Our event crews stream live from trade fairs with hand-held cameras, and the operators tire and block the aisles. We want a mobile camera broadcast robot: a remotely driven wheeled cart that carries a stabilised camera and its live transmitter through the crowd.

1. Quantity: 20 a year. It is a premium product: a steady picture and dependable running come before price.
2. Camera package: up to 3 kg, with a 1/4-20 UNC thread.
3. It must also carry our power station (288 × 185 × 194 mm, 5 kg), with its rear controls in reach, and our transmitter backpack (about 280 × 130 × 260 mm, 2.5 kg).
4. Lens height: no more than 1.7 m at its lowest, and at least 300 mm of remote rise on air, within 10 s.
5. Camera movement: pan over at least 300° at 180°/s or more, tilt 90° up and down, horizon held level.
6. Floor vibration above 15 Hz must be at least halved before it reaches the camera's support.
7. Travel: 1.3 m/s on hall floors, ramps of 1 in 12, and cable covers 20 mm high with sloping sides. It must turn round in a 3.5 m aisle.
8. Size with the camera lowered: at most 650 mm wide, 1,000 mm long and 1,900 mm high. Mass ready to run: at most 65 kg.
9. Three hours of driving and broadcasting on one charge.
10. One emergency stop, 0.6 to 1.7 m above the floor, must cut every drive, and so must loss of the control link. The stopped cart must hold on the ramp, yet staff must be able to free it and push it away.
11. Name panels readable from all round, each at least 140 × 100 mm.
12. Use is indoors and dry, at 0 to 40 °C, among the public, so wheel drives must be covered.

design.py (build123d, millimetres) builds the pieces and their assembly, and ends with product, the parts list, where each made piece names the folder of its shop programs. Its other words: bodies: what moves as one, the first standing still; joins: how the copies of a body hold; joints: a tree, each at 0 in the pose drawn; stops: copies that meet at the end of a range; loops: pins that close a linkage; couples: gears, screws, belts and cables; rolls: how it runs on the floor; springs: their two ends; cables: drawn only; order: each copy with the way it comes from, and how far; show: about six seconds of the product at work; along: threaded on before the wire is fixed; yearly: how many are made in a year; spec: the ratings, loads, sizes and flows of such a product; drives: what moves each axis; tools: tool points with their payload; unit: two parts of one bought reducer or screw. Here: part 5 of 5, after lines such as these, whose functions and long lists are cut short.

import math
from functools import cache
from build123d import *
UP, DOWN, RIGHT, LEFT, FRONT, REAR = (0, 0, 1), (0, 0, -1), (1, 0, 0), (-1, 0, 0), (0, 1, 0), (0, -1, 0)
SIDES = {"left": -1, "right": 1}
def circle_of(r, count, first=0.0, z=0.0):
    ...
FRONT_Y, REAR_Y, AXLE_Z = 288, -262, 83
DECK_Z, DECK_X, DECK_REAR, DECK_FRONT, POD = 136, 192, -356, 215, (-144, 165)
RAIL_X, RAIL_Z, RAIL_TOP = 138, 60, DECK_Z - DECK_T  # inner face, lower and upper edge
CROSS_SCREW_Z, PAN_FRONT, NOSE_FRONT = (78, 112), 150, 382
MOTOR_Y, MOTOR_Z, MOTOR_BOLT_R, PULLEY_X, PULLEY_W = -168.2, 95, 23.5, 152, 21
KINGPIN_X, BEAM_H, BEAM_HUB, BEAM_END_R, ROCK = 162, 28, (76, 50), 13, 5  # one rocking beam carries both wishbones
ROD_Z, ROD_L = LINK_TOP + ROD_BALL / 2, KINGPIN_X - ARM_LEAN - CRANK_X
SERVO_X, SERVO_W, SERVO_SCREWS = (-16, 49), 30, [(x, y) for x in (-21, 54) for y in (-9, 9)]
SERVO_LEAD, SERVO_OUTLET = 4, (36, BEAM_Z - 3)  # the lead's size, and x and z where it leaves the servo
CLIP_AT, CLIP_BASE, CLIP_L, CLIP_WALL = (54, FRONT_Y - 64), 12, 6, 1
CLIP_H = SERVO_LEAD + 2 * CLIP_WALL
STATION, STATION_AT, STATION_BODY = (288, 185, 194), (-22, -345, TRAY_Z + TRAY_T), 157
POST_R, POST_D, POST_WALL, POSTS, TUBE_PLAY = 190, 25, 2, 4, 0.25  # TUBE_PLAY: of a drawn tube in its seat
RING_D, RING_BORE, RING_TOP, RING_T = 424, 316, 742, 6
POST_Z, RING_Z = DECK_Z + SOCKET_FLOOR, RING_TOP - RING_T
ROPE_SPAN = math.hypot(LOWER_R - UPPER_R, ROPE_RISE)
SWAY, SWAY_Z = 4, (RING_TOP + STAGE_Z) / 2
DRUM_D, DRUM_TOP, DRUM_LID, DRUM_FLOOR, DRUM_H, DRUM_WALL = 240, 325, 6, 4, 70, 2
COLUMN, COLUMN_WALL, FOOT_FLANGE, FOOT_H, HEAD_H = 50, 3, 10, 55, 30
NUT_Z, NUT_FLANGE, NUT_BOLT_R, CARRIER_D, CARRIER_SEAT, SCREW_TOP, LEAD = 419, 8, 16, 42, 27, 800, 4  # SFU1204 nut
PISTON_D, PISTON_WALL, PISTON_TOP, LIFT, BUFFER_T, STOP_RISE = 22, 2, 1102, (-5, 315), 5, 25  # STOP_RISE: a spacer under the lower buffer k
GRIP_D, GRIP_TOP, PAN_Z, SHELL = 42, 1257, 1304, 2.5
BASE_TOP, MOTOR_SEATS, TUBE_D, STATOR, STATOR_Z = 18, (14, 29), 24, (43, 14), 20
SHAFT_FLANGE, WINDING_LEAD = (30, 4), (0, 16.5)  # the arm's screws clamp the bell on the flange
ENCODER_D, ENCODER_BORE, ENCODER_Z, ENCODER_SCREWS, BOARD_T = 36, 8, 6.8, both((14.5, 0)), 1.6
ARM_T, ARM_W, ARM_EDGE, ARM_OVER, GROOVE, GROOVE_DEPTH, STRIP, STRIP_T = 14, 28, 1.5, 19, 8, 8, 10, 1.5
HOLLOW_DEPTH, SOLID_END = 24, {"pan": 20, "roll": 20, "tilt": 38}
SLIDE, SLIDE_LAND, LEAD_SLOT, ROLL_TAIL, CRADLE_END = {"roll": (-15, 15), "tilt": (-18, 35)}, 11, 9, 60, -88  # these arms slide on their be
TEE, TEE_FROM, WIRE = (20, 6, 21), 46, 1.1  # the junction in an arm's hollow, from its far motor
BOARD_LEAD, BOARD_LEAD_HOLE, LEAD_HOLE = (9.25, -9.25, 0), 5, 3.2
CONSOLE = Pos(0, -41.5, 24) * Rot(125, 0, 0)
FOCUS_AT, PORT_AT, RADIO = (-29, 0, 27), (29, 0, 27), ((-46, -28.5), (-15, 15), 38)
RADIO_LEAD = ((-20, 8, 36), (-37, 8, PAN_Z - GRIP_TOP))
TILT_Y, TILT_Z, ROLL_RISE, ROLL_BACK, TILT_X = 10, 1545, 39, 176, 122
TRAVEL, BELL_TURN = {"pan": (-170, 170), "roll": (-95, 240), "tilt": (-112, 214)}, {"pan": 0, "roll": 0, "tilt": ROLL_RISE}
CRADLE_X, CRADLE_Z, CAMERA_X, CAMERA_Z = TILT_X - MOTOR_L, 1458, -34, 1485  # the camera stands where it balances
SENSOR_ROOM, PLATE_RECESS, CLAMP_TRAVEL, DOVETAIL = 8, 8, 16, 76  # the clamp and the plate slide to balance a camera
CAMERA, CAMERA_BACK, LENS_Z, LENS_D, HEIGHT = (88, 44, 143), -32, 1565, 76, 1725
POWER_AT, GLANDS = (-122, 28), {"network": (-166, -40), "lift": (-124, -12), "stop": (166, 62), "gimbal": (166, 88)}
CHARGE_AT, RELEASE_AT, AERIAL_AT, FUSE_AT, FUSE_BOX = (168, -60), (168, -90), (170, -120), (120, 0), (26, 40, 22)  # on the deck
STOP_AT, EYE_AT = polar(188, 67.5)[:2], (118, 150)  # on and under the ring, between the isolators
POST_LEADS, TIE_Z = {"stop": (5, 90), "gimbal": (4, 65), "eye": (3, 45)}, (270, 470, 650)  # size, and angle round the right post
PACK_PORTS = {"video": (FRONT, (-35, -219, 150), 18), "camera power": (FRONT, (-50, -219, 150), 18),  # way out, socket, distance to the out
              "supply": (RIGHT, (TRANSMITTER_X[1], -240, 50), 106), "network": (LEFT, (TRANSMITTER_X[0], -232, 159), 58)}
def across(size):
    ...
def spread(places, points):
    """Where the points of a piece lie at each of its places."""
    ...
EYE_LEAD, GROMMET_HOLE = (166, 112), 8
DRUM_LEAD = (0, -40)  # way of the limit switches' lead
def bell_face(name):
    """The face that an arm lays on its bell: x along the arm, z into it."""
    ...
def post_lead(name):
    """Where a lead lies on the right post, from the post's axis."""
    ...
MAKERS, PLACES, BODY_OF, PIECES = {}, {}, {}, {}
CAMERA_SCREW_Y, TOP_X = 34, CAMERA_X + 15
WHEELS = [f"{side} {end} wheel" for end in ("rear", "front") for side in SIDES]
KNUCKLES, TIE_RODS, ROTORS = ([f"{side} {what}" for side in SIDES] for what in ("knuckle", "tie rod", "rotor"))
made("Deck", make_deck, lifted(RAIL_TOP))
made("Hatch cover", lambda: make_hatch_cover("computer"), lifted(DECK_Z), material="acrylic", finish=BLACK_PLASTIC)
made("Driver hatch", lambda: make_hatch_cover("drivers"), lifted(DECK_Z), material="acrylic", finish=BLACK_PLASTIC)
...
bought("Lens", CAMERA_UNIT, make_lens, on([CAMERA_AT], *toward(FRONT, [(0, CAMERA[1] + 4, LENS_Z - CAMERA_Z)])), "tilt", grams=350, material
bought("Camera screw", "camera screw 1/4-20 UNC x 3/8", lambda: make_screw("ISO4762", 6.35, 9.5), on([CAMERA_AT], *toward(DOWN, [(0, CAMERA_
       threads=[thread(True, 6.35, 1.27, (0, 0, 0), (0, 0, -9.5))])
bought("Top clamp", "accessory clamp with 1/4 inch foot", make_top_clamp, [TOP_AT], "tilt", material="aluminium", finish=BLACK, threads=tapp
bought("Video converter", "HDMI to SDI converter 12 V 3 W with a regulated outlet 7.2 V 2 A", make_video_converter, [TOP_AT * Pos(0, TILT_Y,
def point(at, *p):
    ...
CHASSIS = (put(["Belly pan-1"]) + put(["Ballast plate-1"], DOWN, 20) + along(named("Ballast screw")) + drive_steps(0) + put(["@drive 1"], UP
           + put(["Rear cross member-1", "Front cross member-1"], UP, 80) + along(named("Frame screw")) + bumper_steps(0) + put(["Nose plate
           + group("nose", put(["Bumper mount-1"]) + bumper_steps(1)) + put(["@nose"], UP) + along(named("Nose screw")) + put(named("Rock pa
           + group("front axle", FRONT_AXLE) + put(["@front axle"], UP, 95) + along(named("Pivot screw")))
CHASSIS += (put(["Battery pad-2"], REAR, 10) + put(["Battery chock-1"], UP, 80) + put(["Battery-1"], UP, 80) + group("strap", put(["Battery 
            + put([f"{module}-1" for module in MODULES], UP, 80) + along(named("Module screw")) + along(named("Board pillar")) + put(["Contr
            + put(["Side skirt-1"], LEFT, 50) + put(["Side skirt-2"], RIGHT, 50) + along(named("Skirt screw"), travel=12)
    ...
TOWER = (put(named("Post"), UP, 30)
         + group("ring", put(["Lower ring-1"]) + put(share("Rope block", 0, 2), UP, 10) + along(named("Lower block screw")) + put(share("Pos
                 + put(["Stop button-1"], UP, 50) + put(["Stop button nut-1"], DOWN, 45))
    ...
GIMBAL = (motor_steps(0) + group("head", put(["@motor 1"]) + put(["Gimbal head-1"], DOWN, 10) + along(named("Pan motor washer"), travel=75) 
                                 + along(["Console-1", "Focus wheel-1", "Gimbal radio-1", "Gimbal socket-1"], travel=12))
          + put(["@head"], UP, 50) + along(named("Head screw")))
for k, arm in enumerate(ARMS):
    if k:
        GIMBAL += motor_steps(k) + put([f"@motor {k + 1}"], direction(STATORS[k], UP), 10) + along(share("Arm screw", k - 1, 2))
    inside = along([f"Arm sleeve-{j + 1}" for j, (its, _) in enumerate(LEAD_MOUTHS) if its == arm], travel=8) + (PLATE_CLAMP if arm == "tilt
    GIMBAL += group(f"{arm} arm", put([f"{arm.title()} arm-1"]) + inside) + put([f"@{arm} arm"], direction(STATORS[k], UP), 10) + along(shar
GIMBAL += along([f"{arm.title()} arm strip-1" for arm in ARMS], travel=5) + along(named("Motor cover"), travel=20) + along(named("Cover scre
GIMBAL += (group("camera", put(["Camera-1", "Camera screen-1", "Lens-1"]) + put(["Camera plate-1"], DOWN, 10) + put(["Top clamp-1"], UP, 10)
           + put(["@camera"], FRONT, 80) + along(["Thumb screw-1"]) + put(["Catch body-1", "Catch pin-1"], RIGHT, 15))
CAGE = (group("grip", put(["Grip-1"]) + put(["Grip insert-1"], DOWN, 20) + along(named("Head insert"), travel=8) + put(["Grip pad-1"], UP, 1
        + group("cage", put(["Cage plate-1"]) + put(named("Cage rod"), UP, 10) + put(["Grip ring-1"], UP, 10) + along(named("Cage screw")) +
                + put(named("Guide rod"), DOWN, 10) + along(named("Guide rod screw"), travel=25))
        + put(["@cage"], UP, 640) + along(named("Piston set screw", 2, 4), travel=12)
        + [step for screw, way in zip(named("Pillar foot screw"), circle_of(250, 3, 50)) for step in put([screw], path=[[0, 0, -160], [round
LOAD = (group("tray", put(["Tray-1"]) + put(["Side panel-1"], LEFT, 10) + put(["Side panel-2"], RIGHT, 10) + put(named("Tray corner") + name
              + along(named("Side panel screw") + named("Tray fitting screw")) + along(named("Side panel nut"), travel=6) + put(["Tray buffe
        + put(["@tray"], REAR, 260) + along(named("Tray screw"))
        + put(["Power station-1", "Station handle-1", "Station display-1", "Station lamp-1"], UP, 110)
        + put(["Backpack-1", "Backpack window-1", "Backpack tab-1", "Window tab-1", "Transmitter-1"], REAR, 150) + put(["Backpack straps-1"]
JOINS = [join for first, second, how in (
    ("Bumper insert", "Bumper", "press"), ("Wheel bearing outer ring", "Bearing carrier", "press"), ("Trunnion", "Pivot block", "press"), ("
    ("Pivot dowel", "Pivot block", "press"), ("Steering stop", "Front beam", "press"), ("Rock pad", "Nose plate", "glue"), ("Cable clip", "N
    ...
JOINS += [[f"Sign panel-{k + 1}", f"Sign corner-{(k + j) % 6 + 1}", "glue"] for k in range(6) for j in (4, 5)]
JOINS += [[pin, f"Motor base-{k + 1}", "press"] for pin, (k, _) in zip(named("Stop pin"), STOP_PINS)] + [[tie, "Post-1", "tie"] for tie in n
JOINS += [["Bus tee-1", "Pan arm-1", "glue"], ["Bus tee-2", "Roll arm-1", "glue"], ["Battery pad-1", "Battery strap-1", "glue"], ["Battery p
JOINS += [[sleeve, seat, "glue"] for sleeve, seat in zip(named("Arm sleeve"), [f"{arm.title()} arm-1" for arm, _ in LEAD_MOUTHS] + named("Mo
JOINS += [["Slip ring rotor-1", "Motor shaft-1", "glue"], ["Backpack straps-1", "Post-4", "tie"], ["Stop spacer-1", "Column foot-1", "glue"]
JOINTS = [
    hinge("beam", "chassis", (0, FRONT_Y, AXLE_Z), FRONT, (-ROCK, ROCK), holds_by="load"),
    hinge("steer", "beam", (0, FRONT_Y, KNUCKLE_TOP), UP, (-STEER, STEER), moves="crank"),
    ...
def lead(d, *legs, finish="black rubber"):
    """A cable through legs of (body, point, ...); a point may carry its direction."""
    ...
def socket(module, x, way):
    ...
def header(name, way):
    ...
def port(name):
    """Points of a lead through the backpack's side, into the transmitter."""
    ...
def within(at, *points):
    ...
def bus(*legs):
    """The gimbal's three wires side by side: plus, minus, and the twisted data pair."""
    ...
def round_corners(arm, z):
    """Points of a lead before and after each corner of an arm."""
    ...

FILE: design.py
def into_arm(arm):
    """Out of a shaft, and along the arm to its last leg."""
    face, mid = ARMS[arm] * bell_face(arm).location, ARM_T / 2
    if arm in SLIDE:
        return within(face, (0, 0, mid - BEND, UP), (BEND, 0, mid, RIGHT)) + round_corners(arm, 0)
    return within(ARMS[arm], (0, mid - BEND, 0, FRONT), (0, mid, BEND, UP), (BEND, mid, GROOVE_Z, RIGHT)) + round_corners(arm, GROOVE_Z)


def out_of_arm(arm, out):
    """From the groove down the far well, and out through the wall."""
    return within(FAR_ENDS[arm], (-BEND, 0, GROOVE_Z, RIGHT), (0, 0, BEND, DOWN), (0, out * BEND, 0, (0, out, 0)), (0, out * (ARM_T / 2 + SENSOR_ROOM - 3), 0, (0, out, 0)))


def from_tee(arm, y, x):
    return within(FAR_ENDS[arm], (TEE[0] / 2 - TEE_FROM, y, GROOVE_Z, RIGHT), (x, y, GROOVE_Z, RIGHT))


def to_tee(arm, z):
    return within(FAR_ENDS[arm], (-TEE[0] / 2 - TEE_FROM, 0, z, RIGHT))


def onto_board(k):
    return within(STATORS[k], (*BOARD_LEAD[:2], -2.7, UP), (*BOARD_LEAD[:2], ENCODER_Z, UP))


def down_post(name, at):
    """Points of a lead down the right post and through the deck."""
    x, y, _ = post_lead(name)
    return (POST_R + x, y, TIE_Z[-1] + 8, DOWN), (POST_R + x, y, TIE_Z[0] - 8, DOWN), (*at, DECK_Z + 26, DOWN), (*at, RAIL_TOP - 8, DOWN)


def into_drum(side):
    """Points of one of the two leads that lie side by side in the drum lid's grommet."""
    return [(DRUM_LEAD[0] + side * 1.1, DRUM_LEAD[1], DRUM_TOP + z, DOWN) for z in (15, -15)]


def fuse(x, y, way):
    return FUSE_AT[0] + x, FUSE_AT[1] + y, DECK_Z - FUSE_BOX[2], way


BEND, GROOVE_Z = 4.5, BOARD_LEAD[0]
RED, OUTLET_X = "red rubber", STATION_AT[0] + STATION[0] / 2 - 3
# Rails. Traction: battery 25.6 V, 30 A fuse, then the contactor, to the wheel driver (2 x 6 A) and the lift driver (5 A).
# The wheel driver's current limit holds each wheel to 6 N m at every height of the lift, so that the steered wheels stay on the floor.
# The controller board's tilt sensor keeps the lift from rising above 3 degrees of slope, and holds the wheels there while the lift is up.
# Charging: socket, 7.5 A fuse, battery, and back by the fuse block's negative bar.
# Logic: battery, 5 A fuse, power button, converter 12 V 6 A, to the controller board, which feeds computer, network switch and servo (3 A) and makes 5 V for the receiver and the range sensors.
# Stop: the coils of the contactor and of the gimbal controller's relay run side by side through the stop button and the board's switch, the servo through the stop button's second contact.
# So the stop button, the power button and a loss of commands each cut all seven drives; the brakes of wheels and lift fall in, and the balanced gimbal stays as it is.
# Brake release: battery, 5 A fuse, key switch, to the wheel driver's release input, which lifts the wheel brakes and bars the drive, so that the cart can be pushed.
# Wheel motors, with Hall sensors, encoder and brake: wheel driver, one hybrid cable each. Lift motor, encoder, brake and limit switches: lift driver, through a gland.
# Servo, receiver with its aerial, range sensors: controller board. Driving camera: computer. The computer commands the board by a serial line, and drivers and gimbal by CAN.
# The station's outlet feeds the transmitter through a double-insulated 12 V 5 A adaptor in the lead, which is left out
# Broadcast: power station to the transmitter, from there 12 V 1 A up to the video converter, whose 7.2 V outlet feeds the camera; SDI comes down beside it, and Ethernet goes on through the gland.
# Gimbal: the white lead brings CAN, the relay's coil and 12 V 1 A for charging from the junction block. The grip battery, 14.8 V, feeds controller, console and the radio of a hand control.
# Behind the relay a bus (14.8 V on PTFE wires of AWG 22, 7 A, and an RS-485 pair) goes to the pan motor's board, and through the slip ring (six ways of 2 A to each pole) along the arms,
# by the tees, to the boards of roll and tilt and to the attitude sensor. Each board drives its own winding (3 A peak), so no phase current leaves a motor.
CABLES = [
    lead(5, ("chassis", (60, 42, 84, REAR), (84, 14, 82), (104, 8, 84), fuse(2, 6, UP)), finish=RED),
    lead(5, ("chassis", fuse(0, -6, DOWN), (98, -2, 92, LEFT), (50, 20, 96), (-10, 22, 112), (-46, 10, 117), socket("Contactor", 10, DOWN)), finish=RED),
    lead(5, ("chassis", socket("Contactor", -10, UP), (-92, -40, 114), socket("Wheel driver", -45, DOWN)), finish=RED),
    lead(5, ("chassis", (-50, 42, 92, REAR), (-44, -20, 104), (-48, -62, 112), socket("Wheel driver", 5, DOWN))),
    lead(5, ("chassis", socket("Wheel driver", 48, UP), (22, -90, 114), socket("Lift driver", -28, DOWN))),
    lead(3, ("chassis", fuse(6, 14, DOWN), (108, 24, 94), (40, 30, 90), (-70, 27, 88), (-106, 28, 82), (*POWER_AT, DECK_Z - 30, UP)), finish=RED),
    lead(4, ("chassis", (*CHARGE_AT, DECK_Z - 20, DOWN), (152, -58, 98, LEFT), (134, -46, 94), (126, -28, 94), fuse(6, -14, UP))),
    lead(4, ("chassis", (86, 42, 100, REAR), (94, 18, 100), fuse(-9, 9, UP))),
    lead(3, ("chassis", fuse(-6, -14, DOWN), (120, -38, 88), (138, -70, 86), (156, -80, 84), (RELEASE_AT[0], RELEASE_AT[1] + 4, DECK_Z - 30, UP)), finish=RED),
    lead(3, ("chassis", (RELEASE_AT[0], RELEASE_AT[1] - 4, DECK_Z - 30, DOWN), (154, -88, 90, LEFT), (136, -82, 94), (100, -70, 108), (20, -72, 114), socket("Wheel driver", 40, DOWN)), finish=RED),
    lead(2, ("chassis", socket("Radio receiver", 8, UP), (112, -218, 114), (116, -190, 126, FRONT), (116, -146, 126, FRONT), (122, -110, 108), (142, -86, 104, RIGHT), (160, -104, 100), (*AERIAL_AT, DECK_Z - 16, UP))),
    lead(3, ("chassis", (70, 42, 100, REAR), (68, 0, 102), socket("Converter", 10, DOWN))),
    lead(6, ("chassis", socket("Wheel driver", -25, UP), (-60, -108, 116), (-30, -124, 104), (-23, MOTOR_Y + 25, MOTOR_Z, REAR))),
    lead(6, ("chassis", socket("Wheel driver", 32, UP), (0, -108, 116), (20, -124, 104), (23, MOTOR_Y + 25, MOTOR_Z, REAR))),
    lead(4, ("chassis", socket("Converter", 0, UP), (28, -60, 100), (12, -120, 80), (0, -150, 74, REAR), (0, -190, 74, REAR), (4, -204, 88), header("supply", DOWN))),
    lead(3, ("chassis", socket("Contactor", 0, UP), (-40, -30, 121), (-4, -120, 123), (0, -168, 116, REAR), (-12, -204, 100), header("coil", DOWN))),
    lead(5, ("chassis", (*STOP_AT, RING_TOP - 42, DOWN), (88, 160, 678), (134, 104, 684), (176, 42, 688), *down_post("stop", GLANDS["stop"]), (146, 58, 100, LEFT), (116, 34, 102), (60, 18, 110), socket("Junction block", 20, DOWN))),
    lead(3, ("chassis", socket("Junction block", -20, UP), (-40, -4, 112), (-72, -4, 120), socket("Contactor", -14, DOWN)), finish=RED),
    lead(3, ("chassis", socket("Junction block", 4, UP), (24, -14, 104), (48, -22, 104), socket("Converter", 18, DOWN)), finish=RED),
    lead(3, ("chassis", socket("Junction block", -4, UP), (14, -30, 108), (70, -76, 110), socket("Lift driver", 20, DOWN))),
    lead(3, ("chassis", (*POWER_AT, DECK_Z - 30, DOWN), (-120, 4, 80), (-100, -30, 72), (-30, -30, 76), (16, -26, 104), socket("Converter", -15, DOWN)), finish=RED),
    lead(3, ("chassis", socket("Junction block", -12, UP), (-6, -24, 108), (12, -130, 122), (3, -168, 123, REAR), (-2, -204, 106), header("stop", DOWN)), finish=RED),
    lead(4, ("chassis", header("computer", UP), (-80, -280, 108), socket("Computer", -20, DOWN))),
    lead(4, ("chassis", socket("Computer", 35, UP), (0, -305, 112), socket("Network switch", -30, DOWN)), finish="blue rubber"),
    lead(3, ("chassis", header("network", UP), (34, -280, 102), socket("Network switch", -15, DOWN))),
    lead(3, ("chassis", header("receiver", UP), (58, -236, 94), socket("Radio receiver", -8, DOWN))),
    lead(3, ("chassis", socket("Computer", 20, UP), (-30, -262, 116), (-3, -200, 112), (-3, -150, 108, FRONT), (-8, -112, 108), socket("Wheel driver", 20, DOWN))),
    lead(2, ("chassis", header("rear sensor", UP), (-6, -275, 84), (0, -330, 71, REAR), (0, DECK_REAR, 71, REAR))),
    lead(SERVO_LEAD, ("chassis", header("servo", UP), (-14, -202, 96), (0, -170, 86, FRONT), (16, -120, 68), (16, -60, 68), (20, -20, 83), (34, -4, 84), (62, 14, 66), (108, 32, 68), (120, 56, 72), (122, 110, 90), (118, 200, MOTOR_Z, FRONT), (118, 215, MOTOR_Z, FRONT), (102, 231, 84), (78, 227, 68),
                      *[(CLIP_AT[0] - x, CLIP_AT[1], RAIL_Z + CLIP_H / 2, LEFT) for x in across(CLIP_L)], (SERVO_OUTLET[0], 239, 62.2, FRONT)),
         ("beam", (SERVO_OUTLET[0], FRONT_Y - SERVO_W / 2, SERVO_OUTLET[1], FRONT))),
    lead(2, ("chassis", header("front sensor", UP), (-20, -204, 84), (-3, -170, 66, FRONT), (-30, -134, 64), (-124, -128, 68), (-130, -60, 68), (-131, 60, 80), (-118, 200, MOTOR_Z, FRONT), (-118, 218, MOTOR_Z, FRONT), (-102, 229, 84), (-64, 229, 64), (-42, 246, 61.5, FRONT), (-42, 346, 61.5, FRONT), (-22, 362, 66, RIGHT), (0, 374, 71, FRONT), (0, NOSE_FRONT, 71, FRONT))),
    lead(3, ("chassis", (EYE_AT[0], EYE_AT[1] - 12, RING_Z - 16, REAR), (150, 96, 708), (190, 38, 692), *down_post("eye", EYE_LEAD), (148, 108, 106, LEFT), (126, 84, 112), (114, 48, 120), (60, -20, 122), (8, -128, 114), (3, -168, 100, REAR), (-10, -250, 104), socket("Computer", 5, DOWN))),
    lead(6, ("chassis", socket("Lift driver", 0, UP), (50, -66, 108), (-50, -50, 104, LEFT), (-102, -28, 102), (*GLANDS["lift"], RAIL_TOP - 4, UP), (*GLANDS["lift"], DECK_Z + 24, UP), (-136, 12, 204), (-120, 48, 222)), ("stage", (-90, 32, 224), (-62, 6, 224), (-27, 0, 224, RIGHT))),
    lead(2, ("stage", (0, -COLUMN / 2 - 3, REED_Z[1] + REED_L / 2, UP), (7.5, -33, REED_Z[1] + REED_L), (15, -38, REED_Z[1] + REED_L / 2, DOWN), (15, -38, 380, DOWN), *into_drum(1), (6, -28.5, 284, FRONT))),
    lead(2, ("stage", (0, -COLUMN / 2 - 3, REED_Z[0] - REED_L / 2, DOWN), *into_drum(-1), (0, -28.5, 280, FRONT))),
    lead(5, ("chassis", socket("Network switch", 10, UP), (50, -250, 112), (0, -200, 92), (0, -150, 96, FRONT), (-40, -132, 96), (-120, -122, 104), (-128, -84, 98), (-146, -58, 94), (*GLANDS["network"], 120, UP), (*GLANDS["network"], DECK_Z + 24, UP), (-168, -80, 172), (-150, -150, 160), (-112, -196, 250), (-106, -222, 370), (-140, -226, 450), (-170, -222, 520), *port("network")), finish="dark grey rubber"),
    lead(5, ("chassis", (OUTLET_X, -345, 293, RIGHT), (148, -340, 320), (146, -280, 390), (146, -246, 436), *port("supply"))),
    # Spare leads, looped beside the backpack and the station
    lead(5, ("chassis", (-96, -206, 496), (-114, -192, 516), (-140, -186, 526), (-160, -186, 498), (-152, -186, 450), (-114, -186, 400), (-80, -192, 393), (-58, -216, 414))),
    lead(5, ("chassis", (OUTLET_X, -390, 293, RIGHT), (160, -400, 318), (168, -452, 300), (123, -470, 216), (36, -472, 146), (108, -476, 146), (194, -466, 234), (194, -420, 316), (186, -380, 350), (140, -372, 362), (100, -330, 402), (104, -316, 412))),
    lead(5, ("chassis", (OUTLET_X, -300, 293, RIGHT), (150, -350, 342), (196, -380, 352), (254, -400, 299), (278, -410, 220, DOWN))),
    lead(5, ("chassis", (122, -400, 266, RIGHT), (160, -420, 312), (200, -432, 312), (268, -450, 222), (246, -440, 222), (204, -400, 310), (168, -330, 346), (122, -290, 330, LEFT)), finish="white rubber"),
    # The camera's two leads hang free, and their bight behind the backpack pays out the lift's stroke; their points ride on the nearest bodies
    *[lead(d, ("tilt", (TOP_X + 32, TILT_Y, CAMERA_Z + CAMERA[2] + z, RIGHT), (48 + bow, -26, 1625), (50 + bow, -62, 1560)), ("carriage", (46 + 2 * bow, -122, 1465), (48 - bow, -104, 1355), (100 + bow, -60, 1255), (148 + bow, -40, 1145)),
           ("stage", (176, -44, 992), (184 + bow, -56, 900)), ("chassis", (216 + bow, -62, 778), (226 + bow, -66, 690), (176, -110, 610), (150 + bow, -125, 480), (112, -140 + bow, 372), (60, -146 + bow, 362), (10, -152 + bow, 430), (PACK_PORTS[name][1][0], -166, 528), *port(name))) for name, d, z, bow in (("video", 5, 50, 5), ("camera power", 4, 38, -3))],
    # The gimbal's white lead hangs likewise, with its bight beside the right post
    lead(4, ("carriage", (PORT_AT[0] + 9, 0, GRIP_TOP + PORT_AT[2], RIGHT), (56, 8, 1263, DOWN), (58, 26, 1205), (68, 40, 1125), (92, 48, 1061)), ("stage", (150, 56, 992), (186, 40, 900)),
         ("chassis", (222, 24, 770), (230, 30, 600), (226, 48, 480), (212, 70, 474), (204, 72, 600), (202, 54, 684), (198, 28, 686), *down_post("gimbal", GLANDS["gimbal"]), (146, 84, 102, LEFT), (122, 56, 106), (100, 28, 114), (46, 12, 116), socket("Junction block", 12, DOWN)), finish="white rubber"),
    *[lead(d, ("tilt", (TOP_X + x, TILT_Y + 10, CAMERA_Z + CAMERA[2] + 45, FRONT), (TOP_X + x, 50, CAMERA_Z + CAMERA[2] + 20, DOWN), (TOP_X + x, CAMERA_BACK + CAMERA[1], CAMERA_Z + CAMERA[2] - 11, REAR))) for d, x in ((4, 12), (3, -14))],  # HDMI from the camera, and its 7.2 V
    *bus(("carriage", (0, 0, GRIP_TOP + 18, UP), (0, 0, PAN_Z - 18, UP))),
    *bus(("carriage", (*BOARD_LEAD[:2], GRIP_TOP + 18, UP), *onto_board(0))),
    lead(1.5, ("carriage", (13, 0, GRIP_TOP + 18, UP), (PORT_AT[0] - 9, 0, GRIP_TOP + PORT_AT[2], RIGHT))),
    lead(1, ("carriage", (-3, -15, GRIP_TOP + 18, UP), (-1, -24, GRIP_TOP + 32), *within(Pos(0, 0, GRIP_TOP) * CONSOLE, (0, 0, -8, UP), (0, 0, 0, UP)))),
    lead(1, ("carriage", (-14, 0, GRIP_TOP + 18, UP), *within(Pos(0, 0, GRIP_TOP), (-21, 0, FOCUS_AT[2], LEFT), (*FOCUS_AT, LEFT)))),
    lead(1, ("carriage", (-13, 8, GRIP_TOP + 18, UP), *within(Pos(0, 0, GRIP_TOP), *[(*p, tuple(Vector(RADIO_LEAD[1]) - Vector(RADIO_LEAD[0]))) for p in RADIO_LEAD]))),
    *bus(("pan", (0, 0, PAN_Z + 16, UP), *into_arm("pan"), *to_tee("pan", GROOVE_Z))),
    *bus(("pan", *from_tee("pan", -2.4, -15), *out_of_arm("pan", 1)), ("roll", *into_arm("roll"), *to_tee("roll", 0))),
    *bus(("roll", *from_tee("roll", -2.4, -15), *out_of_arm("roll", 1)), ("tilt", *into_arm("tilt"), *within(FAR_ENDS["tilt"], (-SOLID_END["tilt"] - 6, 0, GROOVE_Z, RIGHT)), *out_of_arm("tilt", -1))),
    *[wire for k, arm in enumerate(TURNING[:2]) for wire in bus((arm, *from_tee(arm, 0, BOARD_LEAD[1] - BEND), *onto_board(k + 1)))],
    *[lead(0.9, (body, *within(at, (x, y, ENCODER_Z + BOARD_T, UP), (x, y, STATOR_Z, UP))), finish="copper") for body, at in zip(FIXED, STATORS) for x, y, _ in spread([Pos(*WINDING_LEAD)], circle_of(0.52, 3))],
]

product = {
    "name": "Mobile camera broadcast robot",
    "yearly": 20,

    "pieces": PIECES,
    "bodies": {body: [copy for copy, its in BODY_OF.items() if its == body] for body in dict.fromkeys(BODY_OF.values())},
    "joins": JOINS,
    "joints": JOINTS,
    "stops": [{"joint": "beam", "at": side * ROCK, "between": ["Front beam-1", f"Rock pad-{k + 1}"]} for k, side in enumerate(SIDES.values())]
    + [{"joint": "lift", "at": LIFT[0], "between": ["Ball nut screw-1", "Lift buffer-1"]}, {"joint": "lift", "at": LIFT[1], "between": ["Nut carrier-1", "Lift buffer-2"]}]
    + [{"joint": f"camera {arm}", "at": at, "between": [f"Motor bell-{k}", f"Stop pin-{pin}"]} for k, arm, pins in ((2, "roll", (1, 1)), (3, "tilt", (3, 2))) for at, pin in zip(TRAVEL[arm], pins)]
    + [{"joint": f"sway.{way}", "at": side * SWAY, "between": ["Swing collar-1", "Swing buffer-1"]} for way in ("tilt", "lean") for side in SIDES.values()],
    "loops": [{"between": [rod_body, knuckle], "at": [*at, ROD_Z], "axis": list(UP)} for rod_body, knuckle, at in zip(TIE_RODS, KNUCKLES, ROD_PINS[1::2])],
    "couples": [*[{"follows": ROTORS[k], "drive": WHEELS[k], "between": [f"Motor pulley-{k + 1}", f"Wheel pulley-{k + 1}"], "belt": f"Belt-{k + 1}"} for k in range(2)],
                {"follows": "lift screw", "drive": "lift", "ratio": -360 / LEAD, "between": ["Ball screw-1", "Ball nut-1"], "unit": True}],
    "springs": [{"copy": f"Rope loop-{k + 1}", "from": ["chassis", point(at, 0, 0, 0)], "to": ["stage", point(at, ROPE_SPAN, 0, 0)]} for k, at in enumerate(ROPES)]
    + [{"copy": f"Front spring-{k + 1}", "from": ["beam", list(at)], "to": ["chassis", [*at[:2], DECK_Z]]} for k, at in enumerate(COIL_FEET)],
    "rolls": {"along": list(FRONT), "wheels": [[wheel, f"Tyre-{k + 1}"] for k, wheel in enumerate(WHEELS)], "driven_by": WHEELS[0]},  # both rear wheels drive, and the cart follows its steering
    "drives": [*[{"joint": WHEELS[k], "by": [f"Wheel motor-{k + 1}", f"Wheel motor shaft-{k + 1}"], "rated": 6, "peak": 6, "speed": 1040, "brake": True} for k in range(2)],
               {"joint": "steer", "by": ["Steering servo-1", "Servo horn-1"], "rated": 6, "peak": 10, "speed": 60},
               {"joint": "lift", "by": ["Lift motor-1", "Lift motor shaft-1"], "rated": 400, "peak": 800, "speed": 60, "brake": True},
               *[{"joint": f"camera {arm}", "by": [f"Stator-{k + 1}", f"Magnet ring-{k + 1}"], "rated": 0.45, "peak": 1.2, "speed": 360} for k, arm in enumerate(ARMS)]],
    "tools": [{"on": "Camera plate-1", "at": list(CENTRE), "payload_kg": 3}],
    "cables": CABLES,
    "order": CHASSIS + TOWER + CAGE + GIMBAL + LOAD,
    "show": [{"move": {WHEELS[0]: 300, WHEELS[1]: 300, "steer": 20, "camera pan": 45}, "seconds": 1.5},
             {"move": {"steer": -20, "lift": 280, "camera pan": -100, "camera tilt": 25}, "seconds": 2},
             {"move": {"steer": 0, "camera pan": 80, "camera tilt": -20, "camera roll": 25}, "seconds": 1.5},
             {"move": {WHEELS[0]: 0, WHEELS[1]: 0, "lift": 0, "camera pan": 0, "camera tilt": 0, "camera roll": 0}, "seconds": 1.5}],
    # The mass is an estimate. The watts are those of full drive; the hours hold at a mean of 120 W.
    "spec": {"size": [540, 886, HEIGHT], "grams": 62000, "volts": 25.6, "watts": 400, "run_hours": 3},
}
